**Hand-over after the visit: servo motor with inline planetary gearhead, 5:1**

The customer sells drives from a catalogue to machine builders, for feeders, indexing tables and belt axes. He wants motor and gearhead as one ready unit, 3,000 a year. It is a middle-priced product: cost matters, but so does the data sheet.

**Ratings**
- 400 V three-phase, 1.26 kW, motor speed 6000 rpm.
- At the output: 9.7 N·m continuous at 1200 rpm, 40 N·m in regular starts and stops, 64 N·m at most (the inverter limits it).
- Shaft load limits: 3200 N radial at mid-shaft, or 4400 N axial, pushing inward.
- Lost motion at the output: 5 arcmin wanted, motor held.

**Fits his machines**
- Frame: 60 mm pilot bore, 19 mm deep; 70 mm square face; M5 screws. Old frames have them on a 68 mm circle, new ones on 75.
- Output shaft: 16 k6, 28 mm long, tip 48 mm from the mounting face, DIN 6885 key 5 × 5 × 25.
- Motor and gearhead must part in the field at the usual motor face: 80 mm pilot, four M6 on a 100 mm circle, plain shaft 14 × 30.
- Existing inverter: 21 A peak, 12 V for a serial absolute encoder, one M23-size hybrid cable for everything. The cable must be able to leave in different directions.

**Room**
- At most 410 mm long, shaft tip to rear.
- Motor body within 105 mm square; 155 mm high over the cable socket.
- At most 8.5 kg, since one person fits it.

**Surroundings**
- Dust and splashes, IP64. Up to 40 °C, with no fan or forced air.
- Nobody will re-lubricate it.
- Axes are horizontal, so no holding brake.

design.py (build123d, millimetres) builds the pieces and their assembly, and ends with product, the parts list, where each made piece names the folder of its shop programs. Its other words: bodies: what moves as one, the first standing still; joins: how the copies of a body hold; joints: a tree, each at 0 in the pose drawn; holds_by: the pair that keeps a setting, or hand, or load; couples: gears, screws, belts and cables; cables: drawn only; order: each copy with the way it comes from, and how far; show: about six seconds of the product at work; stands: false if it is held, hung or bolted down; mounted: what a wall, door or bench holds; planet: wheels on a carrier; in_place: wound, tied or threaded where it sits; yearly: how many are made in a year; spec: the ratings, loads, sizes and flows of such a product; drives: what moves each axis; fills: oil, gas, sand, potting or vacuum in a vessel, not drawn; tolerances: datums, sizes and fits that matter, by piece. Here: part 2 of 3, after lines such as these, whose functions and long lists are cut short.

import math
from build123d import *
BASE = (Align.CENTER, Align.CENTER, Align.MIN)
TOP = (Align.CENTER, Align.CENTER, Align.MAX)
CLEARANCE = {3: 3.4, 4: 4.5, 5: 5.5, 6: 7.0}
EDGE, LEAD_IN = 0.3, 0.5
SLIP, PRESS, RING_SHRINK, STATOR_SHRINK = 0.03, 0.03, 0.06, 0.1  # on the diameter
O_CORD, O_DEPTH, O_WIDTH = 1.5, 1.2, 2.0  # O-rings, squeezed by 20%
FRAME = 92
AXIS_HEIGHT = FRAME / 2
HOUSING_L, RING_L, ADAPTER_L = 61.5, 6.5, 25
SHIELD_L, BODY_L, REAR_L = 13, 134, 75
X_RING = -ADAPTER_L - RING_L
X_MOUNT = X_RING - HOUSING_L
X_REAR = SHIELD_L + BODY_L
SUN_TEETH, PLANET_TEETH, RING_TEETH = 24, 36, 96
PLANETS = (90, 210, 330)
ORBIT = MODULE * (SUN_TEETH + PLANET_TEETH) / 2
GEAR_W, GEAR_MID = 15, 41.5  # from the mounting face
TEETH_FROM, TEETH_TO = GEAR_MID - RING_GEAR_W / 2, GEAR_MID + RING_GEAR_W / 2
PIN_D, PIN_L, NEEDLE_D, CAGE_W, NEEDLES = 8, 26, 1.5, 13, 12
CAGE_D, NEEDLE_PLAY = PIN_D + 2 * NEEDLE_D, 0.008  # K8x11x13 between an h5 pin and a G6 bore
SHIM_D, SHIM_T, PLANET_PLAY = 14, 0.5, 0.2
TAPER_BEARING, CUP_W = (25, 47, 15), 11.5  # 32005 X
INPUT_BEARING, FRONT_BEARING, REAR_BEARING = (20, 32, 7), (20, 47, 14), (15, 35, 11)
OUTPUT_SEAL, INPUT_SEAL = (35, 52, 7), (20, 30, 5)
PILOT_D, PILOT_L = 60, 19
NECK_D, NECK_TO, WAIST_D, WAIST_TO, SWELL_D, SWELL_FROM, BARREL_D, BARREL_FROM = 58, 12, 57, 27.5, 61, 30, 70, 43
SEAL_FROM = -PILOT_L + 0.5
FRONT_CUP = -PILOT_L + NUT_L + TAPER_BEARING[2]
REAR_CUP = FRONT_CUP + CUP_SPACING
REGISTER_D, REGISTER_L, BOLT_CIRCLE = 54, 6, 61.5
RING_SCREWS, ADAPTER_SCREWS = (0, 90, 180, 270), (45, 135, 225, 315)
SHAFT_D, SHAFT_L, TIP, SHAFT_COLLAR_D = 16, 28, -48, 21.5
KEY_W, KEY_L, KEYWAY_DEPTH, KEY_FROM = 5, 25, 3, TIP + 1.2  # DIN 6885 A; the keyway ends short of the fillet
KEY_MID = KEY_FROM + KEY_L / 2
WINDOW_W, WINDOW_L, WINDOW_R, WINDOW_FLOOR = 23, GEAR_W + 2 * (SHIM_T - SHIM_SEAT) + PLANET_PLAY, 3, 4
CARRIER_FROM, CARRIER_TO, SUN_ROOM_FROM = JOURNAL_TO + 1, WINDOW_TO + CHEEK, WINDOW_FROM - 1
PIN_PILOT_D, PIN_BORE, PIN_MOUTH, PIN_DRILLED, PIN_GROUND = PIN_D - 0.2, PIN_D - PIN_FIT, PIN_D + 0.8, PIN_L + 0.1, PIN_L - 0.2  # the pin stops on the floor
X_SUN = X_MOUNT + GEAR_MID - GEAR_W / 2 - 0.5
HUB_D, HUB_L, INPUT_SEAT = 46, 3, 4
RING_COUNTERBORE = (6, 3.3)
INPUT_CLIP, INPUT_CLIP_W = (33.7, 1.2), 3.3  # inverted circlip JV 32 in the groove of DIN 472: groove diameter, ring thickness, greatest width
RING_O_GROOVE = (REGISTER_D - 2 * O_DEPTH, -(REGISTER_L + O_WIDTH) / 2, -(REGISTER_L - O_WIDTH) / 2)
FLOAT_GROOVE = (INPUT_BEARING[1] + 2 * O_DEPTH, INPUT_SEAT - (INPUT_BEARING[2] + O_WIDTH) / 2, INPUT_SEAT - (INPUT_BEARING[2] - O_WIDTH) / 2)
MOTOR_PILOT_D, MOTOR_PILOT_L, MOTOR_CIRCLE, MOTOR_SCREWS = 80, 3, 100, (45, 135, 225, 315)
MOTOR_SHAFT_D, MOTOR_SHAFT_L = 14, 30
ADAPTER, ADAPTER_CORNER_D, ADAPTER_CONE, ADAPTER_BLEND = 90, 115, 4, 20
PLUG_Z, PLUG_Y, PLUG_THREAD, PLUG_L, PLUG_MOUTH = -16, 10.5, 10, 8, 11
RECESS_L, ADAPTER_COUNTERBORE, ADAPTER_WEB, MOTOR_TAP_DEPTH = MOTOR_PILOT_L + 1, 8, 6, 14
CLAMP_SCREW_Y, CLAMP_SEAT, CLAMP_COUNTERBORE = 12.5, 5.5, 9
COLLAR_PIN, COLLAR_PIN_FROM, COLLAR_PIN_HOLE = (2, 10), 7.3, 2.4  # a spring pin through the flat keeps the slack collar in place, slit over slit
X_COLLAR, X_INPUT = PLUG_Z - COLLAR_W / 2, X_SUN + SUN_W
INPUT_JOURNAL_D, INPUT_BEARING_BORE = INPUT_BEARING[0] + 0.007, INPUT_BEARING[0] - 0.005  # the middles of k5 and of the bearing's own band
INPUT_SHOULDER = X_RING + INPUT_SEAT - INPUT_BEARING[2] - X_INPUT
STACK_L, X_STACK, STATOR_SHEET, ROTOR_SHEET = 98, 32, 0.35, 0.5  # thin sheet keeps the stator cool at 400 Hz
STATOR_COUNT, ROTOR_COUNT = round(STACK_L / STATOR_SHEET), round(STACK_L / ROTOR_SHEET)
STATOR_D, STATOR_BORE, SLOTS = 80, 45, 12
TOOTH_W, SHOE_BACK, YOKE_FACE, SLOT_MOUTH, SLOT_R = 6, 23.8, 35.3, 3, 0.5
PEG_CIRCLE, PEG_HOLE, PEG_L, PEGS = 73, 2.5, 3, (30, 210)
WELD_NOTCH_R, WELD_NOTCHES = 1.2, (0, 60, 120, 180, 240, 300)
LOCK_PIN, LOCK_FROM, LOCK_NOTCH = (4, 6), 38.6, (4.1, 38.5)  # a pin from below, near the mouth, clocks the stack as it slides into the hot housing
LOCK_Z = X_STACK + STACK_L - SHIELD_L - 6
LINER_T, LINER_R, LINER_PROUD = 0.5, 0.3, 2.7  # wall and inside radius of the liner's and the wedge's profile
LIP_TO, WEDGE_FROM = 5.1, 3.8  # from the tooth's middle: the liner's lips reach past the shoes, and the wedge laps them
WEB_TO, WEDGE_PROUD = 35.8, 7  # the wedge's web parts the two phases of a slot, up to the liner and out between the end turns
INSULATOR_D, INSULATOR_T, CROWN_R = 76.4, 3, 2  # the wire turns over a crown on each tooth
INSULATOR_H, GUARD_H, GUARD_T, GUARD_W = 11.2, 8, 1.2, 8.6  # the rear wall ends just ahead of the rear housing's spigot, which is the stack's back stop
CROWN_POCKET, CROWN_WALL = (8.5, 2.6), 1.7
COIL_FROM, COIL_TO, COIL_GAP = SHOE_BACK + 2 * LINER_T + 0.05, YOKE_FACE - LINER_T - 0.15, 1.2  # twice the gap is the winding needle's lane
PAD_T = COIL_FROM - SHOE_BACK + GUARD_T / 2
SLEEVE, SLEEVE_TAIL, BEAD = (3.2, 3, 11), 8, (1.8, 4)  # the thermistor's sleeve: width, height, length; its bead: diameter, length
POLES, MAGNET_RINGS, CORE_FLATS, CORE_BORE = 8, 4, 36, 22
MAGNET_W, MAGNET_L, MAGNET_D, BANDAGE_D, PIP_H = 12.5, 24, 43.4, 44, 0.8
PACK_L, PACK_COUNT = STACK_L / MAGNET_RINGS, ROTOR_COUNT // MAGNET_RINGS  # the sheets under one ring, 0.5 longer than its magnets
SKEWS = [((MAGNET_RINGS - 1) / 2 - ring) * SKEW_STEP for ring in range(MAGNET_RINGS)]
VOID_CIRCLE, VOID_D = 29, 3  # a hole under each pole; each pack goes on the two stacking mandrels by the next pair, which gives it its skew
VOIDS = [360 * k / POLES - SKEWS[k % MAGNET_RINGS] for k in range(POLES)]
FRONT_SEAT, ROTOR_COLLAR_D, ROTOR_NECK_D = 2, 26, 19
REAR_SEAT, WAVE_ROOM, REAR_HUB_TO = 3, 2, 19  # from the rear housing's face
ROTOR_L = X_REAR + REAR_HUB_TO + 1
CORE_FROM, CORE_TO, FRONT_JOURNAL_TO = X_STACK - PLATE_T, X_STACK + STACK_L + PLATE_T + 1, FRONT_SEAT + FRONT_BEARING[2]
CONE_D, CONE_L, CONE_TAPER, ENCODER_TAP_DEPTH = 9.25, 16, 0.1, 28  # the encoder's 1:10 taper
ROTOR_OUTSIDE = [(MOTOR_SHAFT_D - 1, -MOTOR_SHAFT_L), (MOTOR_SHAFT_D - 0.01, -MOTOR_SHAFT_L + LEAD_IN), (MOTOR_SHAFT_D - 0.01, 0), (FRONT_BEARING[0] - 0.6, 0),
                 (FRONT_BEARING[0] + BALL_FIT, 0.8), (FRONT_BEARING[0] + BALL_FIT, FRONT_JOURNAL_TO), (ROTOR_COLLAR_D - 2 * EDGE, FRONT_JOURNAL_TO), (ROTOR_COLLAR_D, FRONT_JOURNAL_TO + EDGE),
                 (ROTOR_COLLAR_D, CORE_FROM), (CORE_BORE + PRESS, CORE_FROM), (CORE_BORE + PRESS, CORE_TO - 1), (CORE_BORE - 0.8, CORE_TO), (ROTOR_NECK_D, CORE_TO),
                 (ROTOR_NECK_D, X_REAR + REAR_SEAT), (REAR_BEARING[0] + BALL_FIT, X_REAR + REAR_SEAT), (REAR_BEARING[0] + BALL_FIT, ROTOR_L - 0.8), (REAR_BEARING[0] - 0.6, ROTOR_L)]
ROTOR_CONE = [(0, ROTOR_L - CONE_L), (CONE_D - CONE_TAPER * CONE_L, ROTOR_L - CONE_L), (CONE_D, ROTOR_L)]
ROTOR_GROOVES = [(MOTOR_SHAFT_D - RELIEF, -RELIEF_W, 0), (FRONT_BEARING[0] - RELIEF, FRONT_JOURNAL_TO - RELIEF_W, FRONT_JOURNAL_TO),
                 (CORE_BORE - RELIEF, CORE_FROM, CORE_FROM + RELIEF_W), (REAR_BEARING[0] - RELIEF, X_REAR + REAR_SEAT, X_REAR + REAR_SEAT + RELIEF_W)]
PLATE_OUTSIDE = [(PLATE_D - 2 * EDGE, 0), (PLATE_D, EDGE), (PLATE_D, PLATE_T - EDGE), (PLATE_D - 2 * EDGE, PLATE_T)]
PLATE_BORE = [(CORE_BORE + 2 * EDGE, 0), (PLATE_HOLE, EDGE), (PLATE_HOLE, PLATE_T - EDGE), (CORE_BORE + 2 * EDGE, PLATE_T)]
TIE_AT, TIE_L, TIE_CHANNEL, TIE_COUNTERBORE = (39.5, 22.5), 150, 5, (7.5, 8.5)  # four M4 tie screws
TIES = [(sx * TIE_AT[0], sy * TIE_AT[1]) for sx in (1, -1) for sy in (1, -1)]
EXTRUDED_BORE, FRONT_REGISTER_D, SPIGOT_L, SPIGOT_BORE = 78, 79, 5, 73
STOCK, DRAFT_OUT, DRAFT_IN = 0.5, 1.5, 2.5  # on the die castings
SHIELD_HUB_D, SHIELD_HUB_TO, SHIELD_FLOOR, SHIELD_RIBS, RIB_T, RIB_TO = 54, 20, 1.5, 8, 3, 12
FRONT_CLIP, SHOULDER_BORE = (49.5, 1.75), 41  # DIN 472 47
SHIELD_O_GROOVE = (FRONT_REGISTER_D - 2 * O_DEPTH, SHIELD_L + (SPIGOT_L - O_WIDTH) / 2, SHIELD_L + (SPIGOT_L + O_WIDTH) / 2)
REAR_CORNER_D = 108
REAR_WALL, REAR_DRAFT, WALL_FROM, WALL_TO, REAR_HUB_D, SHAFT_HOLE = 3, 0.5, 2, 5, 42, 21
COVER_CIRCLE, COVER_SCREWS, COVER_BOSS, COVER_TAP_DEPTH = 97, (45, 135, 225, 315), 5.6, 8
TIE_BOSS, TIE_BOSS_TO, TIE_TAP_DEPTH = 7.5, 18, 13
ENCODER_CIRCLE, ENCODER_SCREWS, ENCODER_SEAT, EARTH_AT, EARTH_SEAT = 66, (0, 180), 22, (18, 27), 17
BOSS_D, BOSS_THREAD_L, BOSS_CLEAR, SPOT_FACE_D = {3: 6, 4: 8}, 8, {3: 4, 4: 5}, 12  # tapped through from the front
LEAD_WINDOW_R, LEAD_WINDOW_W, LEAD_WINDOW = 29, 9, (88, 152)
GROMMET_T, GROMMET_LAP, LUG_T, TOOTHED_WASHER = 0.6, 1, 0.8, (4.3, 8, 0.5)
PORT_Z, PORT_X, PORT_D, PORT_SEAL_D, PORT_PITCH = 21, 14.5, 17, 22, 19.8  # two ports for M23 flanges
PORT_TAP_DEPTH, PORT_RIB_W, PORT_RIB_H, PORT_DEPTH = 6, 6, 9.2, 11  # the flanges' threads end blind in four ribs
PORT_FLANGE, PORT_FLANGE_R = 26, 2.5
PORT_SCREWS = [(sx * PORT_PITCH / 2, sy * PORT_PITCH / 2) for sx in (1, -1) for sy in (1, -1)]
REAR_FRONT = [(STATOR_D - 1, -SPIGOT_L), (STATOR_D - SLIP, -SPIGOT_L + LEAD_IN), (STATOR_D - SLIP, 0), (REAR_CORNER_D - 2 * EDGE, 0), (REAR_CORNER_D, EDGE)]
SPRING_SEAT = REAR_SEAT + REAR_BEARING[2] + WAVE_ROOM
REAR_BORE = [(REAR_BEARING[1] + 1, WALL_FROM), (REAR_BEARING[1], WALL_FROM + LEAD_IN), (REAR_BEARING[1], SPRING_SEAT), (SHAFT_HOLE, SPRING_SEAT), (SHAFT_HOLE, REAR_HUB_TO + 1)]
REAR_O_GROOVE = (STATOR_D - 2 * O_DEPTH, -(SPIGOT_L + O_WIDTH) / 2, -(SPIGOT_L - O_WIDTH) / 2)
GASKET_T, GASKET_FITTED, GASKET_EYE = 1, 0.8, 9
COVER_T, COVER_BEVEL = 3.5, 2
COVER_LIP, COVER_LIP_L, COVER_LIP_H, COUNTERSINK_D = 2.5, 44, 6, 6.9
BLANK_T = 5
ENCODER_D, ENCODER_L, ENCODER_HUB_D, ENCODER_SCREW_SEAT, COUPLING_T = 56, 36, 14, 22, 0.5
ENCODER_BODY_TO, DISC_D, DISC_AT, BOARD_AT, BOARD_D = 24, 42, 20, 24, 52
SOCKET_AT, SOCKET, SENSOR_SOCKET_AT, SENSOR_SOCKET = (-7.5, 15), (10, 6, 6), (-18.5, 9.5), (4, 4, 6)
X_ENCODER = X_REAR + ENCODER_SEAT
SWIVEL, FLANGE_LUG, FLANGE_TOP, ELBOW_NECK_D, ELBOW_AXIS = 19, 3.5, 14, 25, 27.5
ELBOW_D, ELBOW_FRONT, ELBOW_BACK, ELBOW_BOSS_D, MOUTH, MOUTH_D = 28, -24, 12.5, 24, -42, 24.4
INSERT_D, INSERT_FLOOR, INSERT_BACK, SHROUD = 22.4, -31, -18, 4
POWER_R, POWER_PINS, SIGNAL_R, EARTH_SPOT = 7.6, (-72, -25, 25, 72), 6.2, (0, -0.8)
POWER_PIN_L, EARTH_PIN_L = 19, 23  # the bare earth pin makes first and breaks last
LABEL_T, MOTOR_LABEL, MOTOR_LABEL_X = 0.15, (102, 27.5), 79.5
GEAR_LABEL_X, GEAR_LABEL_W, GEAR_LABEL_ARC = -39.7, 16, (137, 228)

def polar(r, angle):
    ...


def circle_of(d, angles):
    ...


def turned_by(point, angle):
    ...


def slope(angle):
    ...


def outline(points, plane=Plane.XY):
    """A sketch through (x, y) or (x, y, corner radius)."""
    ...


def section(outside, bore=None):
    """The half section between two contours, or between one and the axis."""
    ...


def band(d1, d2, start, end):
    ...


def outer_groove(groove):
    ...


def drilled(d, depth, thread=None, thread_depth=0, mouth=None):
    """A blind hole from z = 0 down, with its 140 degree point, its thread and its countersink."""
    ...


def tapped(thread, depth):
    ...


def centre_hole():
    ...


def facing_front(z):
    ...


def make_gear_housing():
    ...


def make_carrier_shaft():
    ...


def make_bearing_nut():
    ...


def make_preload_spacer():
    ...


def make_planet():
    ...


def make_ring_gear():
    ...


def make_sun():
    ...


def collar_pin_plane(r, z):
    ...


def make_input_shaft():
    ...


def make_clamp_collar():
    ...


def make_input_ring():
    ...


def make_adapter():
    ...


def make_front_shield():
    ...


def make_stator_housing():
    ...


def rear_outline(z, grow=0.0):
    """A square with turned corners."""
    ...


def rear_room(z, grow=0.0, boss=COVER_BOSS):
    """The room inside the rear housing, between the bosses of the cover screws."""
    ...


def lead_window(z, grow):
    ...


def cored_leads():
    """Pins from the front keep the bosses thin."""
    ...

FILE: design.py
def rear_casting():
    parting, front, skin = REAR_L + STOCK, -SPIGOT_L - STOCK, 0.3
    lean = lambda height: height * slope(DRAFT_IN)
    with BuildPart() as casting:
        loft([rear_outline(-STOCK, skin), rear_outline(parting, skin + REAR_L * slope(REAR_DRAFT))], ruled=True)
        loft([rear_room(WALL_TO, -0.65), rear_room(parting)], ruled=True, mode=Mode.SUBTRACT)
        with Locations((0, 0, WALL_TO - 1)):
            bosses = [([(0, 0)], REAR_HUB_D, REAR_HUB_TO), (circle_of(ENCODER_CIRCLE, ENCODER_SCREWS), BOSS_D[3], ENCODER_SEAT + STOCK), ([EARTH_AT], BOSS_D[4], EARTH_SEAT + STOCK)]
            for spots, d, top in bosses:
                with Locations(*spots):
                    Cone(d / 2 + lean(top - WALL_TO + 1), d / 2, top - WALL_TO + 1, align=BASE)
        with BuildSketch(Plane.XY.offset(TIE_BOSS_TO)):  # bosses of the tie screws, on the walls
            with Locations(*[(math.copysign(FRAME / 2, x), y) for x, y in TIES]):
                SlotCenterToCenter(FRAME - 2 * TIE_AT[0], TIE_BOSS)
            Rectangle(FRAME - REAR_WALL, FRAME, mode=Mode.INTERSECT)
        extrude(amount=WALL_TO - TIE_BOSS_TO - 1, taper=-DRAFT_OUT)
        with BuildSketch(Plane.XY.offset(RIB_TO + 3)):  # ribs from the bearing hub to the walls
            with PolarLocations((REAR_HUB_D + FRAME - REAR_WALL) / 4 - 1, 3, 180, 270):
                Rectangle((FRAME - REAR_HUB_D) / 2 - REAR_WALL + 2, RIB_T)
        extrude(amount=WALL_TO - RIB_TO - 4, taper=-DRAFT_IN)
        with BuildSketch(Plane.XY.offset(PORT_Z + PORT_FLANGE / 2)):  # ribs beside both ports
            with Locations((PORT_X, (FRAME - PORT_RIB_H - 1) / 2), (-PORT_X, (FRAME - PORT_RIB_H - 1) / 2)), GridLocations(PORT_PITCH, 0, 2, 1):
                RectangleRounded(PORT_RIB_W, PORT_RIB_H - 1, 1)
        extrude(amount=WALL_TO - PORT_Z - PORT_FLANGE / 2 - 1, taper=-REAR_DRAFT - 0.1)
        spigot = STATOR_D + 2 * STOCK
        revolve(section([(spigot, front), (spigot + 2 * lean(SPIGOT_L), 0)]), Axis.Z)
        seat = REAR_BEARING[1] - 2 * STOCK
        revolve(section([(SPIGOT_BORE, front), (SPIGOT_BORE - 2 * lean(SPIGOT_L + WALL_FROM), WALL_FROM, 1.5), (seat + 0.4, WALL_FROM), (seat - 0.8, SPRING_SEAT - STOCK, 1),
                         (SHAFT_HOLE - 1, SPRING_SEAT - STOCK), (SHAFT_HOLE - 1.5, REAR_HUB_TO)]), Axis.Z, mode=Mode.SUBTRACT)
        add(cored_leads(), mode=Mode.SUBTRACT)
        loft([lead_window(WALL_FROM, 0.3), lead_window(WALL_TO, 0)], ruled=True, mode=Mode.SUBTRACT)
    return casting.part


def port(x):
    return Plane((x, FRAME / 2, PORT_Z), x_dir=(0, 0, 1), z_dir=(0, 1, 0))


def make_rear_housing():
    with BuildPart() as housing:
        add(rear_casting())
        revolve(section(REAR_FRONT + [(REAR_CORNER_D, REAR_L)]), Axis.Z, mode=Mode.INTERSECT)
        Box(FRAME, FRAME, 3 * REAR_L, mode=Mode.INTERSECT)
        revolve(section(REAR_BORE), Axis.Z, mode=Mode.SUBTRACT)
        revolve(outer_groove(REAR_O_GROOVE), Axis.Z, mode=Mode.SUBTRACT)
        with Locations(facing_front(0)), Locations(*TIES):
            add(tapped(4, TIE_TAP_DEPTH), mode=Mode.SUBTRACT)
        with Locations(*[(x, y, REAR_L) for x, y in circle_of(COVER_CIRCLE, COVER_SCREWS)]):
            add(tapped(3, COVER_TAP_DEPTH), mode=Mode.SUBTRACT)
        for spots, seat, thread in ((circle_of(ENCODER_CIRCLE, ENCODER_SCREWS), ENCODER_SEAT, 3), ([EARTH_AT], EARTH_SEAT, 4)):
            with Locations(facing_front(WALL_FROM)), Locations(*[(x, -y) for x, y in spots]):
                add(drilled(BOSS_CLEAR[thread], seat - BOSS_THREAD_L - WALL_FROM), mode=Mode.SUBTRACT)
            with Locations(*[(x, y, seat) for x, y in spots]):
                Cylinder(SPOT_FACE_D / 2, 2 * STOCK, align=BASE, mode=Mode.SUBTRACT)
                Cylinder(thread / 2, BOSS_THREAD_L, align=TOP, mode=Mode.SUBTRACT)
        with Locations(port(PORT_X), port(-PORT_X)):
            CounterBoreHole(PORT_D / 2, PORT_SEAL_D / 2, O_DEPTH, PORT_DEPTH)
            with Locations(*PORT_SCREWS):
                add(tapped(3, PORT_TAP_DEPTH), mode=Mode.SUBTRACT)
    return housing.part


def make_rear_cover():
    with BuildPart() as cover:
        extrude(rear_outline(0), COVER_T - COVER_BEVEL)
        loft([rear_outline(COVER_T - COVER_BEVEL), rear_outline(COVER_T, -COVER_BEVEL)], ruled=True)
        with BuildSketch():  # four lips locate it in the housing and stiffen it between the screws
            with PolarLocations(FRAME / 2 - REAR_WALL - 0.8 - COVER_LIP / 2, 4):
                RectangleRounded(COVER_LIP, COVER_LIP_L, 1)
        extrude(amount=-COVER_LIP_H, taper=DRAFT_IN)
        fillet([e for lip in cover.faces().filter_by_position(Axis.Z, 0, 0).sort_by(SortBy.AREA)[-1].inner_wires() for e in lip.edges()], 0.5)
        with Locations(*[(x, y, COVER_T) for x, y in circle_of(COVER_CIRCLE, COVER_SCREWS)]):
            CounterSinkHole(CLEARANCE[3] / 2, COUNTERSINK_D / 2, counter_sink_angle=90)
    return cover.part


def make_cover_gasket():
    with BuildPart() as gasket:
        extrude(rear_outline(0, -0.2), GASKET_T)
        extrude(rear_room(0, -0.3, GASKET_EYE), GASKET_T, mode=Mode.SUBTRACT)
        with Locations(*circle_of(COVER_CIRCLE, COVER_SCREWS)):
            Hole(CLEARANCE[3] / 2)
    return gasket.part


def make_blanking_plate():
    with BuildPart() as plate:
        with BuildSketch():
            RectangleRounded(PORT_FLANGE, PORT_FLANGE, PORT_FLANGE_R)
            with Locations(*PORT_SCREWS):
                Circle(CLEARANCE[3] / 2, mode=Mode.SUBTRACT)
        extrude(amount=BLANK_T)
    return plate.part


def slot_side(inset=0.0):
    """Under the shoe, up the tooth and along the yoke to the middle of a slot that lies on +x."""
    half = 180 / SLOTS
    shoe, yoke, flank = SHOE_BACK + inset, YOKE_FACE - inset, TOOTH_W / 2 + inset
    mouth = (shoe * polar(1, half)[1] - SLOT_MOUTH / 2) / polar(1, half)[0]
    return [turned_by(p, -half) for p in ((shoe, mouth), (shoe, flank), (yoke, flank), (yoke, yoke * slope(half)))]


def both_sides(side, middle):
    return side + [middle] + [(x, -y, *r) for x, y, *r in side[::-1]]


def slot_outline():
    mouth, shoe, yoke, middle = slot_side()
    side = [(STATOR_BORE / 2 - 1.5, mouth[1]), mouth, (*shoe, SLOT_R), (*yoke, SLOT_R)]
    return both_sides(side, (*middle, SLOT_R))


def slotted_ring(outside, bore):
    with BuildSketch() as ring:
        Circle(outside / 2)
        Circle(bore / 2, mode=Mode.SUBTRACT)
        with PolarLocations(0, SLOTS, 180 / SLOTS):
            add(outline(slot_outline()), mode=Mode.SUBTRACT)
    return ring.sketch


def lock_notch():
    half, floor, beyond = LOCK_NOTCH[0] / 2, -LOCK_NOTCH[1], -STATOR_D / 2 - 0.6
    return [(half, beyond), (half, floor, EDGE), (-half, floor, EDGE), (-half, beyond)]


def make_stator_lamination():
    with BuildPart() as lamination:
        with BuildSketch():
            add(slotted_ring(STATOR_D + STATOR_SHRINK, STATOR_BORE))
            add(outline(lock_notch()), mode=Mode.SUBTRACT)
            with Locations(*circle_of(PEG_CIRCLE, PEGS)):
                Circle(PEG_HOLE / 2, mode=Mode.SUBTRACT)
            with Locations(*circle_of(STATOR_D, WELD_NOTCHES)):
                Circle(WELD_NOTCH_R, mode=Mode.SUBTRACT)
        extrude(amount=STATOR_SHEET)
    return lamination.part


def crown_pockets(grow=0.0):
    """Cored from the stack's side, they keep the crowns' walls even."""
    with BuildPart() as pockets:
        with BuildSketch():
            with PolarLocations((COIL_FROM + COIL_TO) / 2, SLOTS):
                RectangleRounded(CROWN_POCKET[0] + 2 * grow, CROWN_POCKET[1] + 2 * grow, 1)
        extrude(amount=INSULATOR_T + CROWN_R - CROWN_WALL + grow, taper=2)
    return pockets.part


def tooth_crown():
    half, top = TOOTH_W / 2, INSULATOR_T + CROWN_R
    with BuildPart() as crown:
        extrude(outline([(-half, 0), (half, 0), (half, top, CROWN_R), (-half, top, CROWN_R)], Plane.YZ.offset(SHOE_BACK - 0.5)), YOKE_FACE - SHOE_BACK + 1, dir=(1, 0, 0))
    return crown.part


def make_end_insulator():
    with BuildPart() as insulator:
        extrude(slotted_ring(INSULATOR_D, STATOR_BORE + 0.2), INSULATOR_T, dir=(0, 0, 1))
        with BuildSketch(Plane.XY.offset(INSULATOR_T)):  # a wall behind the coils
            Circle(INSULATOR_D / 2 - 0.1)
            RegularPolygon(YOKE_FACE + 0.1, SLOTS, major_radius=False, rotation=180 / SLOTS, mode=Mode.SUBTRACT)
        extrude(amount=INSULATOR_H - INSULATOR_T, taper=1)
        with BuildSketch(Plane.XY.offset(INSULATOR_T)):  # and a guard on each shoe, whose pad keeps the turns off lip and wedge
            with PolarLocations(SHOE_BACK - GUARD_T / 2 + 0.05, SLOTS):
                Rectangle(GUARD_T - 0.1, GUARD_W)
            with PolarLocations(COIL_FROM - PAD_T / 2, SLOTS):
                Rectangle(PAD_T, TOOTH_W - 1)
        extrude(amount=GUARD_H - INSULATOR_T, taper=1)
        with PolarLocations(0, SLOTS):
            add(tooth_crown())
        add(crown_pockets(), mode=Mode.SUBTRACT)
        with Locations(*circle_of(PEG_CIRCLE, PEGS)):
            Cone(PEG_HOLE / 2 - 0.25, PEG_HOLE / 2 - 0.12, PEG_L, align=TOP)
    return insulator.part


def liner_face(inset, radius):
    """One face of the liner, from the lip under one shoe round the slot to the other lip."""
    shoe, yoke, middle = slot_side(inset)[1:]
    return both_sides([turned_by((SHOE_BACK + inset, LIP_TO), -180 / SLOTS), (*shoe, radius), (*yoke, radius)], (*middle, radius))


def liner_profile():
    return liner_face(0, LINER_R + LINER_T) + liner_face(LINER_T, LINER_R)[::-1]


def wedge_profile():
    """A T: its two wings lie on the liner's lips and close the slot, and its web stands between the coils."""
    half, under, over = 180 / SLOTS, SHOE_BACK + LINER_T, SHOE_BACK + 2 * LINER_T
    root = over / polar(1, half)[0] - LINER_T / 2 * slope(half)
    wing = [turned_by((level, WEDGE_FROM), -half) for level in (under, over)]
    web = [(root, -LINER_T / 2, LINER_R), (WEB_TO, -LINER_T / 2, 0.2)]
    return both_sides((wing + web)[::-1], (under / polar(1, half)[0], 0, LINER_R))


def make_slot_liner():
    with BuildPart() as liner:
        extrude(outline(liner_profile()), STACK_L + 2 * LINER_PROUD, dir=(0, 0, 1))
    return liner.part


def make_slot_wedge():
    with BuildPart() as wedge:
        extrude(outline(wedge_profile()), STACK_L + 2 * WEDGE_PROUD, dir=(0, 0, 1))
    return wedge.part


def coil_build(r):
    """How thick the wire lies at that radius."""
    return r * slope(180 / SLOTS) - COIL_GAP - TOOTH_W / 2 - LINER_T


def make_stator_coil():
    length, width = STACK_L + 2 * (INSULATOR_T + CROWN_R), TOOTH_W + 2 * LINER_T
    with BuildPart() as coil:  # the turns are drawn as one body
        for r in (COIL_FROM, COIL_TO):
            with BuildSketch(Plane.YZ.offset(r)):
                RectangleRounded(width + 2 * coil_build(r), length + 2 * coil_build(r), coil_build(r) + CROWN_R)
        loft(ruled=True)
        with BuildSketch(Plane.YZ):
            RectangleRounded(width, length, CROWN_R)
        extrude(amount=YOKE_FACE, mode=Mode.SUBTRACT)
    return coil.part


def core_outline():
    """An octagon with a pip at each corner to place the magnets."""
    flat, half = CORE_FLATS / 2, MAGNET_W / 2 + 0.1
    pole = [(flat + PIP_H, -half), (flat, -half), (flat, half), (flat + PIP_H, half)]
    return [turned_by(p, 360 * k / POLES) for k in range(POLES) for p in pole]


def make_rotor_lamination():
    with BuildPart() as lamination:
        extrude(outline(core_outline()), ROTOR_SHEET, dir=(0, 0, 1))
        Hole(CORE_BORE / 2)
        with Locations(*circle_of(VOID_CIRCLE, VOIDS)):
            Hole(VOID_D / 2)
    return lamination.part


def make_rotor_shaft():
    with BuildPart() as shaft:
        revolve(section(ROTOR_OUTSIDE, [(0, -MOTOR_SHAFT_L)] + ROTOR_CONE), Axis.Z)
        for groove in ROTOR_GROOVES:
            revolve(outer_groove(groove), Axis.Z, mode=Mode.SUBTRACT)
        with Locations(facing_front(-MOTOR_SHAFT_L)):
            add(centre_hole(), mode=Mode.SUBTRACT)
        with Locations((0, 0, ROTOR_L)):
            add(tapped(5, ENCODER_TAP_DEPTH), mode=Mode.SUBTRACT)
    return shaft.part


def make_balancing_plate():
    with BuildPart() as plate:
        revolve(section(PLATE_OUTSIDE, PLATE_BORE), Axis.Z)
    return plate.part


# ================================================================ bought parts
def make_magnet():
    with BuildPart() as magnet:
        with BuildSketch():
            with Locations((CORE_FLATS / 2, 0)):
                Rectangle(MAGNET_D, MAGNET_W, align=(Align.MIN, Align.CENTER))
            Circle(MAGNET_D / 2, mode=Mode.INTERSECT)
        extrude(amount=MAGNET_L)
    return magnet.part


def make_ring(bore, outside, width):
    with BuildPart() as ring:
        revolve(band(outside, bore, 0, width), Axis.Z)
    return ring.part


def race_d(bore, outside):
    return round(bore + 0.32 * (outside - bore), 1)


def ball_row(bore, outside, width, play=0.0):
    with BuildPart() as row:
        with Locations((0, 0, width / 2)):
            Torus((bore + outside) / 4, 0.15 * (outside - bore) + play)
    return row.part


def make_inner_ring(bore, outside, width):
    race = race_d(bore, outside)
    with BuildPart() as ring:
        revolve(section([(race, 0), (race, width)], [(bore + 2 * EDGE, 0), (bore, EDGE), (bore, width - EDGE), (bore + 2 * EDGE, width)]), Axis.Z)
        add(ball_row(bore, outside, width, 0.02), mode=Mode.SUBTRACT)
    return ring.part


def make_outer_ring(bore, outside, width):
    race, rim = race_d(bore, outside) + 0.04, outside - 0.3 * (outside - bore)
    with BuildPart() as ring:
        revolve(section([(outside - 2 * EDGE, 0), (outside, EDGE), (outside, width - EDGE), (outside - 2 * EDGE, width)],
                        [(rim, 0), (rim, EDGE), (race, EDGE), (race, width - EDGE), (rim, width - EDGE), (rim, width)]), Axis.Z)
        add(ball_row(bore, outside, width))  # with its seals and balls as one body
    return ring.part


def make_open_inner_ring(bore, outside, width, balls):
    race = race_d(bore, outside)
    with BuildPart() as ring:
        revolve(section([(race, 0), (race, width)], [(bore + 2 * EDGE, 0), (INPUT_BEARING_BORE, EDGE), (INPUT_BEARING_BORE, width - EDGE), (bore + 2 * EDGE, width)]), Axis.Z)
        with Locations((0, 0, width / 2)), PolarLocations((bore + outside) / 4, balls, 180 / balls):  # with its balls as one body, and no cage
            Sphere(0.15 * (outside - bore))
    return ring.part


def make_open_outer_ring(bore, outside, width):
    rim = outside - 0.3 * (outside - bore)
    with BuildPart() as ring:
        revolve(section([(outside - 2 * EDGE, 0), (outside, EDGE), (outside, width - EDGE), (outside - 2 * EDGE, width)], [(rim, 0), (rim, width)]), Axis.Z)
        add(ball_row(bore, outside, width, 0.02), mode=Mode.SUBTRACT)
    return ring.part


def raceway(z):
    return 37.6 + 2 * z * slope(16)


def make_bearing_cup():
    outside = TAPER_BEARING[1]
    with BuildPart() as cup:
        revolve(section([(outside - 1.2, 0), (outside, 0.6), (outside, CUP_W)], [(raceway(0), 0), (raceway(CUP_W), CUP_W)]), Axis.Z)
    return cup.part


def make_bearing_cone():
    bore, _, width = TAPER_BEARING
    with BuildPart() as cone:  # with its rollers and cage as one body
        revolve(section([(30, 0), (30, 1.5), (raceway(1) - 0.04, 1), (raceway(CUP_W) - 0.04, CUP_W), (42, 13), (35, 13), (35, width)],
                        [(bore + 2 * EDGE, 0), (bore, EDGE), (bore, width - 0.6), (bore + 1.2, width)]), Axis.Z)
    return cone.part


def make_needle_cage():
    with BuildPart() as cage:
        revolve(band(CAGE_D - 0.9, PIN_D + 0.9, -CAGE_W / 2, CAGE_W / 2), Axis.Z)
        with PolarLocations((PIN_D + CAGE_D) / 4, NEEDLES):
            Cylinder(NEEDLE_D / 2, CAGE_W - 2)
    return cage.part


def make_planet_pin():
    with BuildPart() as pin:
        Cylinder(PIN_D / 2, PIN_L, align=BASE)
        chamfer(pin.edges().filter_by(GeomType.CIRCLE), LEAD_IN)
    return pin.part


def make_key():
    with BuildPart() as key:
        with BuildSketch():
            SlotOverall(KEY_L, KEY_W)
        extrude(amount=KEY_W)
        chamfer(key.edges().filter_by(Plane.XY), 0.25)
    return key.part


def make_lip_seal(shaft, outside, width, dimples=0):
    """DIN 3760: the closed face at z = 0, the lip toward the oil."""
    span = outside - shaft
    with BuildPart() as seal:
        revolve(section([(shaft + 0.4, 0), (shaft + 0.2 * span, 0), (shaft + 0.25 * span, 0.4), (shaft + 0.45 * span, 0.4), (shaft + 0.5 * span, 0), (outside - 0.8, 0),
                         (outside, 0.4), (outside, width - 0.6), (outside - 0.6, width), (outside - 0.2 * span, width), (outside - 0.2 * span, 1.6)],
                        [(shaft + 0.4, 0.8), (shaft + 1.2, 0.4 * width), (shaft - 0.3, 0.7 * width), (shaft + 1.2, width - 0.7), (shaft + 0.3 * span, width - 0.7), (shaft + 0.3 * span, 1.6)]), Axis.Z)
        if dimples:
            with PolarLocations((shaft + 0.72 * span) / 2, dimples):
                Box(1.8, 1.4, 1.2, mode=Mode.SUBTRACT)
    return seal.part


def make_o_ring(bore):
    with BuildPart() as ring:
        Torus((bore + O_CORD) / 2, O_CORD / 2)
    return ring.part


def make_circlip(groove, thickness, width, lug):
    """DIN 472, as it sits in its groove."""
    with BuildPart() as clip:
        with BuildSketch():
            Circle(groove / 2)
            with Locations((0, 0.2 * width)):
                Circle(groove / 2 - 0.8 * width, mode=Mode.SUBTRACT)
            with Locations(*circle_of(groove - lug - 0.2, (73, 107))):
                Circle(lug / 2 - 0.1)
                Circle(0.3 * width, mode=Mode.SUBTRACT)
            with Locations((0, groove / 2)):
                Rectangle(0.2 * groove, groove / 2, mode=Mode.SUBTRACT)
        extrude(amount=thickness)
    return clip.part


def make_inverted_circlip(groove, thickness, width):
    """Its lugs point out into the groove and its bore is round, so it bears on a thin bearing's outer ring only."""
    with BuildPart() as clip:
        with BuildSketch():
            with Locations((0, -0.15 * width)):
                Circle(groove / 2 - 0.15 * width)
            with Locations(*circle_of(groove - width - 0.1, (70, 110))):
                Circle(width / 2)
                Circle(0.25 * width, mode=Mode.SUBTRACT)
            Circle(groove / 2 - width, mode=Mode.SUBTRACT)
            with Locations((0, groove / 2)):
                Rectangle(0.2 * groove, groove / 2, mode=Mode.SUBTRACT)
        extrude(amount=thickness)
    return clip.part


def make_spring_pin(d, length):
    with BuildPart() as pin:
        revolve(section([(d - 0.4, 0), (d, 0.4), (d, length - 0.4), (d - 0.4, length)], [(0.6 * d, 0), (0.6 * d, length)]), Axis.Z)
        Box(d, 0.1 * d, length, align=(Align.MIN, Align.CENTER, Align.MIN), mode=Mode.SUBTRACT)
    return pin.part


def make_wave_spring():
    """Three waves, a little higher than their room."""
    bore, outside, strip, swing = 28, 34.6, 0.4, WAVE_ROOM / 2 - 0.05
    with BuildPart() as spring:
        with BuildLine(mode=Mode.PRIVATE):
            rims = [Spline(*[(*polar(d / 2, a), swing * polar(1, 3 * a)[0] - strip / 2) for a in range(0, 360, 15)], periodic=True) for d in (bore, outside)]
        add(Solid.extrude(Face.make_surface_from_curves(*[rim.edge() for rim in rims]), (0, 0, strip)))
    return spring.part


def key_socket(flats, z):
    with BuildSketch(Plane.XY.offset(z)) as socket:
        RegularPolygon(flats / 2, 6, major_radius=False)
    return socket.sketch


def shank(d, length):
    return [(0.8 * d, -length), (d, -length + 0.1 * d)]


def make_cap_screw(d, length):
    head, flats = {3: (5.5, 2.5), 4: (7, 3), 5: (8.5, 4), 6: (10, 5)}[d]
    with BuildPart() as screw:
        revolve(section(shank(d, length) + [(d, 0), (head, 0), (head, 0.9 * d), (0.9 * head, d)]), Axis.Z)
        extrude(key_socket(flats, d), -0.55 * d, mode=Mode.SUBTRACT)
    return screw.part


def make_button_screw(length):
    with BuildPart() as screw:
        revolve(section(shank(3, length) + [(3, 0), (5.7, 0), (5.7, 0.25), (4.6, 1.1, 2), (2.6, 1.65)]), Axis.Z)
        extrude(key_socket(2, 1.65), -1.1, mode=Mode.SUBTRACT)
    return screw.part


def make_countersunk_screw(length):
    with BuildPart() as screw:
        revolve(section(shank(3, length) + [(3, -1.86), (6.72, 0)]), Axis.Z)
        extrude(key_socket(2, 0), -1.1, mode=Mode.SUBTRACT)
    return screw.part


def make_access_plug():
    with BuildPart() as plug:
        revolve(section([(PLUG_THREAD - 1.2, -PLUG_L), (PLUG_THREAD, -PLUG_L + 0.6), (PLUG_THREAD, -0.6), (PLUG_THREAD - 1.2, 0)]), Axis.Z)
        extrude(key_socket(5, 0), -4, mode=Mode.SUBTRACT)
    return plug.part


def make_encoder_body():
    with BuildPart() as body:
        revolve(section([(40, COUPLING_T), (40, 3), (ENCODER_D, 3), (ENCODER_D, ENCODER_BODY_TO)],
                        [(ENCODER_HUB_D + 4.4, COUPLING_T), (ENCODER_HUB_D + 4.4, 3), (ENCODER_HUB_D + 0.06, 3), (ENCODER_HUB_D + 0.06, DISC_AT - 2),
                         (BOARD_D - 4, DISC_AT - 2), (BOARD_D - 4, ENCODER_BODY_TO)]), Axis.Z)
        with BuildSketch():  # the spring coupling that keeps it from turning
            Circle(22)
            SlotCenterToCenter(ENCODER_CIRCLE, BOSS_D[3] + 1)
            Circle(ENCODER_HUB_D / 2 + 5, mode=Mode.SUBTRACT)
            with Locations(*circle_of(ENCODER_CIRCLE, ENCODER_SCREWS)):
                Circle(CLEARANCE[3] / 2, mode=Mode.SUBTRACT)
        extrude(amount=COUPLING_T)
    return body.part


def make_encoder_shaft():
    mouth, seated, top = ROTOR_L - X_ENCODER, CONE_L - 1, ENCODER_SCREW_SEAT + 6
    with BuildPart() as shaft:  # taper, hub and code disc
        revolve(section([(CONE_D - CONE_TAPER * seated, mouth - seated), (CONE_D + CONE_TAPER, mouth + 1), (ENCODER_HUB_D + 4, mouth + 1), (ENCODER_HUB_D + 4, 2.95), (ENCODER_HUB_D, 2.95),
                         (ENCODER_HUB_D, DISC_AT - 1.95), (ENCODER_HUB_D + 6, DISC_AT - 1.95), (ENCODER_HUB_D + 6, DISC_AT), (DISC_D, DISC_AT), (DISC_D, DISC_AT + 1), (12, DISC_AT + 1), (12, top)],
                        [(CLEARANCE[5], mouth - seated), (CLEARANCE[5], ENCODER_SCREW_SEAT), (9.5, ENCODER_SCREW_SEAT), (9.5, top)]), Axis.Z)
    return shaft.part


def make_encoder_board():
    with BuildPart() as board:
        revolve(band(BOARD_D, ENCODER_HUB_D, 0, 1.6), Axis.Z)
        with Locations((0, -17, 0)):  # scanning chip, over the code track
            Box(8, 6, 2, align=TOP)
        with Locations((0, 0, 1.6)):
            for x, y, size in ((15, -5, (10, 10, 1.4)), (13, 13, (5, 4, 1.5)), (-15, -8, (5, 4, 1.5)), (-3, -17, (6, 3, 1.6)), (-18, 3, (3, 5, 2.5))):
                with Locations((x, y)):  # controller, line driver, motor data memory, regulator, capacitor
                    Box(*size, align=BASE)
            for at, size in ((SOCKET_AT, SOCKET), (SENSOR_SOCKET_AT, SENSOR_SOCKET)):
                with Locations(at):
                    Box(size[0] + 2, size[1] + 2, size[2], align=BASE)
                    with Locations((0, 0, 1)):
                        add(make_board_plug(*size), mode=Mode.SUBTRACT)
    return board.part


def make_board_plug(length, width, depth):
    with BuildPart() as plug:
        Box(length, width, depth + 5, align=BASE)
        chamfer(plug.edges().filter_by(Axis.Z).sort_by(Axis((0, 0, 0), (1, 1, 0)))[-1], width / 4)
    return plug.part


def make_encoder_cap():
    height = ENCODER_L - ENCODER_BODY_TO
    with BuildPart() as cap:
        revolve(section([(ENCODER_D, 0), (ENCODER_D, height, 2), (10, height)], [(BOARD_D + 1, 0), (BOARD_D + 1, height - 1.5), (10, height - 1.5)]), Axis.Z)
        for at, size in ((SOCKET_AT, SOCKET), (SENSOR_SOCKET_AT, SENSOR_SOCKET)):
            with Locations(at):
                Box(size[0] + 3, size[1] + 3, height, align=BASE, mode=Mode.SUBTRACT)
    return cap.part


def make_thermistor():
    with BuildPart() as bead:
        with Locations(Plane.XZ.shift_origin((0, 0, SLEEVE[1] / 2))):
            Cylinder(BEAD[0] / 2, BEAD[1])
    return bead.part


def make_thermistor_sleeve():
    """Closed at one end; the lead leaves by the other, toward -y."""
    width, height, length = SLEEVE
    with BuildPart() as sleeve:  # both layers as one body
        with BuildSketch(Plane.XZ.offset(SLEEVE_TAIL)):
            with Locations((0, height / 2)):
                RectangleRounded(width, height, 0.5)
        extrude(amount=-length)
        with BuildSketch(Plane.XZ.offset(SLEEVE_TAIL)):
            with Locations((0, height / 2)):
                Circle(BEAD[0] / 2)
        extrude(amount=-SLEEVE_TAIL - BEAD[1] / 2, mode=Mode.SUBTRACT)
    return sleeve.part


def make_earth_lug():
    with BuildPart() as lug:
        with BuildSketch():
            Circle(4)
            Rectangle(12, 3.4, align=(Align.MIN, Align.CENTER))
            Circle(4.3 / 2, mode=Mode.SUBTRACT)
        extrude(amount=LUG_T)
        with BuildSketch(Plane.YZ.offset(6)):
            with Locations((0, 2)):
                Circle(1.9)
        extrude(amount=6)
    return lug.part

def make_lead_grommet():
    with BuildPart() as grommet:
        extrude(lead_window(WALL_FROM, 0), WALL_TO - WALL_FROM)
        for z in (WALL_FROM - GROMMET_T, WALL_TO):
            extrude(lead_window(z, GROMMET_LAP), GROMMET_T)
        extrude(lead_window(0, -GROMMET_T), 2 * WALL_TO, mode=Mode.SUBTRACT)
        with PolarLocations(0, 1, sum(LEAD_WINDOW) / 2):  # the strip's ends meet on the inner side
            Box(LEAD_WINDOW_R, GROMMET_LAP, 2 * WALL_TO, align=(Align.MIN, Align.CENTER, Align.MIN), mode=Mode.SUBTRACT)
    return grommet.part


def make_lock_pin():
    with BuildPart() as pin:
        Cylinder(LOCK_PIN[0] / 2, LOCK_PIN[1], align=BASE)
        chamfer(pin.edges().filter_by(GeomType.CIRCLE), 0.1 * LOCK_PIN[0])
    return pin.part


def mouth_plane(x):
    """Looking into the socket: x to the right, y up."""
    return Plane((x, 0, ELBOW_AXIS), x_dir=(0, -1, 0), z_dir=(-1, 0, 0))


POWER_SPOTS = circle_of(2 * POWER_R, [a - 90 for a in POWER_PINS])
SWIVEL_SEAT = [(20, FLANGE_TOP), (20, FLANGE_TOP + 1.5), (21.5, FLANGE_TOP + 1.5), (21.5, FLANGE_TOP + 3)]


def make_connector_flange():
    with BuildPart() as flange:
        with BuildSketch():
            RectangleRounded(PORT_FLANGE, PORT_FLANGE, PORT_FLANGE_R)
        extrude(amount=FLANGE_TOP - 2)
        chamfer(flange.edges().group_by(Axis.Z)[-1], 0.8)
        revolve(section([(ELBOW_NECK_D, FLANGE_TOP - 2), (ELBOW_NECK_D, FLANGE_TOP)] + SWIVEL_SEAT), Axis.Z)
        with BuildSketch(Plane.XY.offset(FLANGE_LUG)):  # scallops for the screw heads
            with PolarLocations(math.hypot(*PORT_SCREWS[0]) + 2.5, 4, 45):
                SlotCenterToCenter(5, 6.4)
        extrude(amount=FLANGE_TOP - FLANGE_LUG, mode=Mode.SUBTRACT)
        Hole(PORT_D / 2)
        with Locations(*PORT_SCREWS):
            Hole(CLEARANCE[3] / 2, FLANGE_LUG + 1)
    return flange.part


def make_connector_elbow():
    with BuildPart() as elbow:
        for x, width, rise, half in ((ELBOW_FRONT + 4, ELBOW_D - 0.4, 15.5, 4), (ELBOW_BACK - 1, ELBOW_NECK_D + 0.6, 20, 5)):  # the body rises to a flat back
            with BuildSketch(mouth_plane(x)):
                with BuildLine():
                    left, right = polar(width / 2, 150), polar(width / 2, 30)
                    ThreePointArc(left, (0, -width / 2), right)
                    Polyline(right, (half + 4, rise - 3.5), (half, rise), (-half, rise), (-half - 4, rise - 3.5), left)
                make_face()
        loft(ruled=True)
        with BuildSketch():  # its back is rounded like the neck
            Circle(ELBOW_NECK_D / 2 + 0.6)
            Rectangle(ELBOW_D, ELBOW_D, align=(Align.MAX, Align.CENTER))
        extrude(amount=2 * ELBOW_AXIS, mode=Mode.INTERSECT)
        with BuildSketch(Plane.XZ):  # the wiring lid slants
            with Locations(Location((ELBOW_BACK + 4.5, ELBOW_AXIS + 20), 25)):
                Rectangle(12, 30)
        extrude(amount=ELBOW_D, both=True, mode=Mode.SUBTRACT)
        with Locations((0, 0, FLANGE_TOP + 0.05)):
            Cylinder(ELBOW_NECK_D / 2, ELBOW_AXIS - FLANGE_TOP + 3, align=BASE)
        with BuildPart(mode=Mode.ADD) as boss:  # the barrel's round runs out as a boss at the back
            with Locations(mouth_plane(ELBOW_BACK - 1)):
                Cylinder(ELBOW_BOSS_D / 2, ELBOW_BACK, align=BASE)
            chamfer(boss.edges().filter_by(GeomType.CIRCLE).sort_by(Axis.X)[-1], 1)
        with Locations(mouth_plane(ELBOW_FRONT)):  # collar, with its groove, and vibration ring
            Cylinder(ELBOW_D / 2, 4.5, align=TOP)
            Torus(MOUTH_D / 2 + 0.7, 1.1)
            add(make_ring(ELBOW_D - 1.2, ELBOW_D + 1, 1).moved(Pos(0, 0, -3)), mode=Mode.SUBTRACT)
        with Locations(*[(-8, side * (ELBOW_D / 2 - 2.4), ELBOW_AXIS + 2) for side in (1, -1)]):
            Cylinder(2, 11)
        for x, rise in ((ELBOW_FRONT + 8, 16.1), (5, 19.1)):  # the lid's two screws
            with Locations((x, 0, ELBOW_AXIS + rise)):
                Cylinder(1.5, 1.6, mode=Mode.SUBTRACT)
        with Locations(mouth_plane(INSERT_BACK)):
            Cylinder(MOUTH_D / 2, 20, align=BASE, mode=Mode.SUBTRACT)
            Cylinder(10.5, 4 - INSERT_BACK, align=TOP, mode=Mode.SUBTRACT)
        seat = [(d + 0.06, z + 0.05 * way) for (d, z), way in zip(SWIVEL_SEAT, (-1, -1, -1, 1))]
        revolve(section(seat + [(PORT_D + 1, FLANGE_TOP + 3.05), (PORT_D + 1, ELBOW_AXIS + 4)]), Axis.Z, mode=Mode.SUBTRACT)
        with Locations((0, 0, FLANGE_TOP + 0.05)):
            Cylinder(ELBOW_NECK_D / 2 + 1, FLANGE_TOP, align=TOP, mode=Mode.SUBTRACT)
    return elbow.part


def make_connector_barrel():
    with BuildPart() as barrel:
        with BuildSketch(mouth_plane(INSERT_BACK)):
            Circle(MOUTH_D / 2)
        extrude(amount=INSERT_BACK - MOUTH - 1.5)
        with BuildSketch(mouth_plane(ELBOW_FRONT - 3)):  # lands of the quick lock
            with PolarLocations(MOUTH_D / 2, 6, 0):
                Rectangle(3, 6.5)
            Circle(MOUTH_D / 2 + 0.7, mode=Mode.INTERSECT)
        extrude(amount=7)
        with Locations(mouth_plane(INSERT_BACK)):
            Cylinder(INSERT_D / 2, 30, align=BASE, mode=Mode.SUBTRACT)
    return barrel.part


def make_connector_insert():
    with BuildPart() as insert:
        with Locations(mouth_plane(INSERT_BACK)):
            Cylinder(INSERT_D / 2, INSERT_BACK - MOUTH, align=BASE)
        with Locations(mouth_plane(MOUTH)):
            Cylinder(MOUTH_D / 2 - 0.3, 1.5, align=TOP)
            Cylinder(INSERT_D / 2 - 0.8, INSERT_FLOOR - MOUTH, align=TOP, mode=Mode.SUBTRACT)
        with BuildSketch(mouth_plane(INSERT_FLOOR)):  # shrouds of the four power contacts
            with Locations(*POWER_SPOTS):
                Circle(3.3)
            with BuildLine(mode=Mode.PRIVATE):
                arc = CenterArc((0, 0), POWER_R + 1.5, POWER_PINS[0] - 90, POWER_PINS[-1] - POWER_PINS[0])
            SlotArc(arc, 4)
        extrude(amount=INSERT_FLOOR - MOUTH + SHROUD)
        with BuildSketch(mouth_plane(INSERT_FLOOR)):
            with Locations(*POWER_SPOTS):
                Circle(2.5)
        extrude(amount=INSERT_FLOOR - MOUTH + SHROUD, mode=Mode.SUBTRACT)
        with Locations(mouth_plane(INSERT_BACK)):
            with Locations(*POWER_SPOTS, EARTH_SPOT):
                Cylinder(1, 14, align=BASE, mode=Mode.SUBTRACT)
            with Locations((0, SIGNAL_R)):
                Cylinder(3.8, 14, align=BASE, mode=Mode.SUBTRACT)
    return insert.part


def make_connector_contact(length):
    with BuildPart() as contact:
        Cylinder(1, length, align=BASE)
        fillet(contact.edges().sort_by(Axis.Z)[-1], 0.8)
    return contact.part


def make_signal_insert():
    length = INSERT_BACK - MOUTH - 0.5
    with BuildPart() as insert:  # six encoder contacts in their own screen
        Cylinder(3.8, length, align=BASE)
        with Locations((0, 0, length)):
            Cylinder(3.1, 6, align=TOP, mode=Mode.SUBTRACT)
        with Locations((0, 0, length - 6)), PolarLocations(1.8, 6):
            Cylinder(0.3, 4, align=BASE)
    return insert.part


def make_motor_label():
    with BuildPart() as label:
        with BuildSketch():
            RectangleRounded(*MOTOR_LABEL, 2)
        extrude(amount=LABEL_T)
    return label.part


def make_gear_label():
    middle, chord = sum(GEAR_LABEL_ARC) / 2, BARREL_D * polar(1, (GEAR_LABEL_ARC[1] - GEAR_LABEL_ARC[0]) / 2)[1]
    with BuildPart() as label:
        with BuildSketch(Plane((0, 0, 0), x_dir=(0, 0, 1), z_dir=(*polar(1, middle), 0))):
            RectangleRounded(GEAR_LABEL_W, chord, 1.5)
        extrude(amount=BARREL_D)
        revolve(band(BARREL_D + 2 * LABEL_T, BARREL_D, -GEAR_LABEL_W, GEAR_LABEL_W), Axis.Z, mode=Mode.INTERSECT)
    return label.part


# ================================================================ places
def on_axis(x, across=(0, 0), turn=0):
    """At that station, with z toward the rear."""
    return Location(Plane((x, 0, AXIS_HEIGHT), x_dir=(0, 1, 0), z_dir=(1, 0, 0))) * Pos(*across) * Rot(0, 0, turn)


def reversed_at(x, across=(0, 0)):
    """The same, with z toward the front."""
    return on_axis(x, across) * Rot(180, 0, 0)


def spot(x, across):
    return [x, across[0], AXIS_HEIGHT + across[1]]


def on_port(side, across=(0, 0), z=0):
    return Pos(X_REAR + PORT_Z + across[0], side * PORT_X + across[1], FRAME + z)


def coil_end(r):
    return X_STACK + STACK_L + INSULATOR_T + CROWN_R + coil_build(r)


NEAR, FAR = -1, 1
X_GEARS = X_MOUNT + GEAR_MID
X_WAVE = X_REAR + SPRING_SEAT - WAVE_ROOM / 2
X_BOARD = X_ENCODER + BOARD_AT
ELBOW = on_port(NEAR) * Rot(0, 0, SWIVEL)
CONTACTS = ELBOW * Location(mouth_plane(INSERT_BACK))
TO_NEAR_SIDE = Rot(0, -90, 0)
THERMISTOR_AT, EARTH_TURN = (33.2, 180), 165
THERMISTOR = on_axis(coil_end(THERMISTOR_AT[0]), polar(*THERMISTOR_AT), THERMISTOR_AT[1]) * Rot(0, -180 / SLOTS, 0)
SLOT_ANGLES = [360 * (k + 0.5) / SLOTS for k in range(SLOTS)]
MAGNET_PLACES = [(ring, 360 * k / POLES + SKEWS[ring]) for ring in range(MAGNET_RINGS) for k in range(POLES)]
PLANET_SPOTS = circle_of(2 * ORBIT, PLANETS)
O_RINGS = {"gear": REGISTER_D - 2 * O_CORD, "front": FRONT_REGISTER_D - 2 * O_CORD, "rear": STATOR_D - 2 * O_CORD, "port": PORT_SEAL_D - 2 * O_CORD, "float": INPUT_BEARING[1]}
middle_of = lambda groove: (groove[1] + groove[2]) / 2

if __name__ == "__main__":
    cup, cone, planet, pin, cage = make_bearing_cup(), make_bearing_cone(), make_planet(), make_planet_pin(), make_needle_cage()
    shim, stator_sheet, rotor_sheet = make_ring(PIN_D + 0.05, SHIM_D, SHIM_T), make_stator_lamination(), make_rotor_lamination()
    insulator, liner, coil, magnet, plate = make_end_insulator(), make_slot_liner(), make_stator_coil(), make_magnet(), make_balancing_plate()
    ring_screw, adapter_screw, motor_screw, tie_screw = make_cap_screw(3, 10), make_cap_screw(4, 20), make_cap_screw(6, 25), make_cap_screw(4, TIE_L)
    ear_screw, port_screw, cover_screw = make_cap_screw(3, 6), make_button_screw(8), make_countersunk_screw(10)
    blank_screw, port_ring, contact, wedge = make_button_screw(10), make_o_ring(O_RINGS["port"]), make_connector_contact(POWER_PIN_L), make_slot_wedge()
    assembly = Compound(children=[
        on_axis(X_MOUNT) * make_gear_housing(),  # Gear housing-1
        on_axis(X_MOUNT + TEETH_FROM) * make_ring_gear(),  # Ring gear-1
        on_axis(X_MOUNT) * make_carrier_shaft(),  # Carrier shaft-1
        Pos(X_MOUNT + KEY_MID, 0, AXIS_HEIGHT + SHAFT_D / 2 - KEYWAY_DEPTH) * make_key(),  # Key-1
        on_axis(X_MOUNT - PILOT_L) * make_bearing_nut(),  # Bearing nut-1
        on_axis(X_MOUNT + FRONT_CUP) * make_preload_spacer(),  # Preload spacer-1
        on_axis(X_MOUNT + SEAL_FROM) * make_lip_seal(*OUTPUT_SEAL, dimples=12),  # Output shaft seal-1
        *[place * cup for place in (reversed_at(X_MOUNT + FRONT_CUP), on_axis(X_MOUNT + REAR_CUP))],  # Output bearing cup
        *[place * cone for place in (reversed_at(X_MOUNT + FRONT_CUP), on_axis(X_MOUNT + REAR_CUP))],  # Output bearing cone
        *[on_axis(X_GEARS - GEAR_W / 2, p, 180 / PLANET_TEETH) * planet for p in PLANET_SPOTS],  # Planet gear
        *[on_axis(X_MOUNT + CARRIER_TO - PIN_DRILLED, p) * pin for p in PLANET_SPOTS],  # Planet pin
        *[on_axis(X_GEARS, p) * cage for p in PLANET_SPOTS],  # Needle cage
        *[on_axis(X_GEARS + z, p) * shim for p in PLANET_SPOTS for z in (-WINDOW_L / 2, WINDOW_L / 2 - SHIM_T)],  # Thrust washer
        on_axis(X_SUN) * make_sun(),  # Sun gear-1
        on_axis(X_INPUT) * make_input_shaft(),  # Input shaft-1
        on_axis(X_INPUT + INPUT_SHOULDER) * make_open_inner_ring(*INPUT_BEARING, 13),  # Input bearing inner ring-1
        on_axis(X_INPUT + INPUT_SHOULDER) * make_open_outer_ring(*INPUT_BEARING),  # Input bearing outer ring-1
        on_axis(X_RING + middle_of(FLOAT_GROOVE)) * make_o_ring(O_RINGS["float"]),  # Input bearing O-ring-1
        on_axis(X_INPUT + INPUT_SHOULDER - INPUT_CLIP[1]) * make_inverted_circlip(*INPUT_CLIP, INPUT_CLIP_W),  # Input circlip-1
        on_axis(X_RING) * make_input_ring(),  # Input ring-1
        on_axis(X_RING + middle_of(RING_O_GROOVE)) * make_o_ring(O_RINGS["gear"]),  # Gear housing O-ring-1
        reversed_at(X_RING + RING_L + HUB_L) * make_lip_seal(*INPUT_SEAL),  # Input shaft seal-1
        *[on_axis(X_RING + RING_L - RING_COUNTERBORE[1], p) * ring_screw for p in circle_of(BOLT_CIRCLE, RING_SCREWS)],  # Input ring screw
        on_axis(X_COLLAR) * make_clamp_collar(),  # Clamp collar-1
        on_axis(PLUG_Z, (-CLAMP_SEAT, CLAMP_SCREW_Y)) * TO_NEAR_SIDE * make_cap_screw(5, 16),  # Clamp screw-1
        on_axis(PLUG_Z) * Location(collar_pin_plane(COLLAR_PIN_FROM, 0)) * make_spring_pin(*COLLAR_PIN),  # Collar pin-1
        on_axis(0) * make_adapter(),  # Adapter-1
        *[on_axis(ADAPTER_WEB - ADAPTER_L, p) * adapter_screw for p in circle_of(BOLT_CIRCLE, ADAPTER_SCREWS)],  # Adapter screw
        on_axis(PLUG_Z, (-ADAPTER / 2, PLUG_Y)) * TO_NEAR_SIDE * make_access_plug(),  # Access plug-1
        on_axis(GEAR_LABEL_X) * make_gear_label(),  # Gearhead label-1
        on_axis(0) * make_front_shield(),  # Front shield-1
        *[on_axis(SHIELD_L, p) * motor_screw for p in circle_of(MOTOR_CIRCLE, MOTOR_SCREWS)],  # Motor screw
        on_axis(FRONT_SEAT) * make_inner_ring(*FRONT_BEARING),  # Front bearing inner ring-1
        on_axis(FRONT_SEAT) * make_outer_ring(*FRONT_BEARING),  # Front bearing outer ring-1
        on_axis(FRONT_JOURNAL_TO) * make_circlip(*FRONT_CLIP, 4.4, 6.4),  # Front circlip-1
        on_axis(middle_of(SHIELD_O_GROOVE)) * make_o_ring(O_RINGS["front"]),  # Front O-ring-1
        on_axis(SHIELD_L) * make_stator_housing(),  # Stator housing-1
        *[reversed_at(TIE_COUNTERBORE[1], p) * tie_screw for p in TIES],  # Tie screw
        on_axis(MOTOR_LABEL_X, (-FRAME / 2, 0)) * TO_NEAR_SIDE * make_motor_label(),  # Rating label-1
        *[on_axis(X_STACK + k * STATOR_SHEET) * stator_sheet for k in range(STATOR_COUNT)],  # Stator lamination
        Pos(SHIELD_L + LOCK_Z, 0, AXIS_HEIGHT - LOCK_FROM - LOCK_PIN[1]) * make_lock_pin(),  # Stator pin-1
        *[place * insulator for place in (reversed_at(X_STACK) * Rot(0, 0, -2 * PEGS[0]), on_axis(X_STACK + STACK_L))],  # End insulator
        *[on_axis(X_STACK - LINER_PROUD, turn=a) * liner for a in SLOT_ANGLES],  # Slot liner
        *[on_axis(X_STACK + STACK_L / 2, turn=360 * k / SLOTS) * coil for k in range(SLOTS)],  # Stator coil
        *[on_axis(X_STACK - WEDGE_PROUD, turn=a) * wedge for a in SLOT_ANGLES],  # Slot wedge
        THERMISTOR * make_thermistor(),  # Thermistor-1
        THERMISTOR * make_thermistor_sleeve(),  # Thermistor sleeve-1
        on_axis(0) * make_rotor_shaft(),  # Rotor shaft-1
        *[on_axis(X_STACK + k * ROTOR_SHEET, turn=-VOIDS[k // PACK_COUNT]) * rotor_sheet for k in range(ROTOR_COUNT)],  # Rotor lamination
        *[on_axis(x) * plate for x in (CORE_FROM, X_STACK + STACK_L)],  # Balancing plate
        *[on_axis(X_STACK + (ring + 0.5) * PACK_L - MAGNET_L / 2, turn=a) * magnet for ring, a in MAGNET_PLACES],  # Rotor magnet
        on_axis(X_STACK) * make_ring(MAGNET_D, BANDAGE_D, STACK_L),  # Rotor bandage-1
        on_axis(X_REAR + REAR_SEAT) * make_inner_ring(*REAR_BEARING),  # Rear bearing inner ring-1
        on_axis(X_REAR + REAR_SEAT) * make_outer_ring(*REAR_BEARING),  # Rear bearing outer ring-1
        on_axis(X_WAVE) * make_wave_spring(),  # Wave spring-1
        on_axis(X_REAR) * make_rear_housing(),  # Rear housing-1
        on_axis(X_REAR + middle_of(REAR_O_GROOVE)) * make_o_ring(O_RINGS["rear"]),  # Rear O-ring-1
        on_axis(X_ENCODER) * make_encoder_body(),  # Encoder body-1
        on_axis(X_ENCODER) * make_encoder_shaft(),  # Encoder shaft-1
        on_axis(X_BOARD) * make_encoder_board(),  # Encoder board-1
        on_axis(X_ENCODER + ENCODER_BODY_TO) * make_encoder_cap(),  # Encoder cap-1
        on_axis(X_BOARD + 2.6, SOCKET_AT) * make_board_plug(*SOCKET),  # Encoder plug-1
        on_axis(X_BOARD + 2.6, SENSOR_SOCKET_AT) * make_board_plug(*SENSOR_SOCKET),  # Thermistor plug-1
        on_axis(X_ENCODER + ENCODER_SCREW_SEAT) * make_cap_screw(5, 50),  # Encoder centre screw-1
        *[on_axis(X_ENCODER + COUPLING_T, p) * ear_screw for p in circle_of(ENCODER_CIRCLE, ENCODER_SCREWS)],  # Encoder screw
        on_axis(X_REAR + EARTH_SEAT, EARTH_AT, EARTH_TURN) * make_earth_lug(),  # Earth lug-1
        on_axis(X_REAR + EARTH_SEAT + LUG_T, EARTH_AT) * make_ring(*TOOTHED_WASHER),  # Earth washer-1
        on_axis(X_REAR + EARTH_SEAT + LUG_T + TOOTHED_WASHER[2], EARTH_AT) * make_cap_screw(4, 8),  # Earth screw-1
        on_axis(X_REAR) * make_lead_grommet(),  # Lead grommet-1
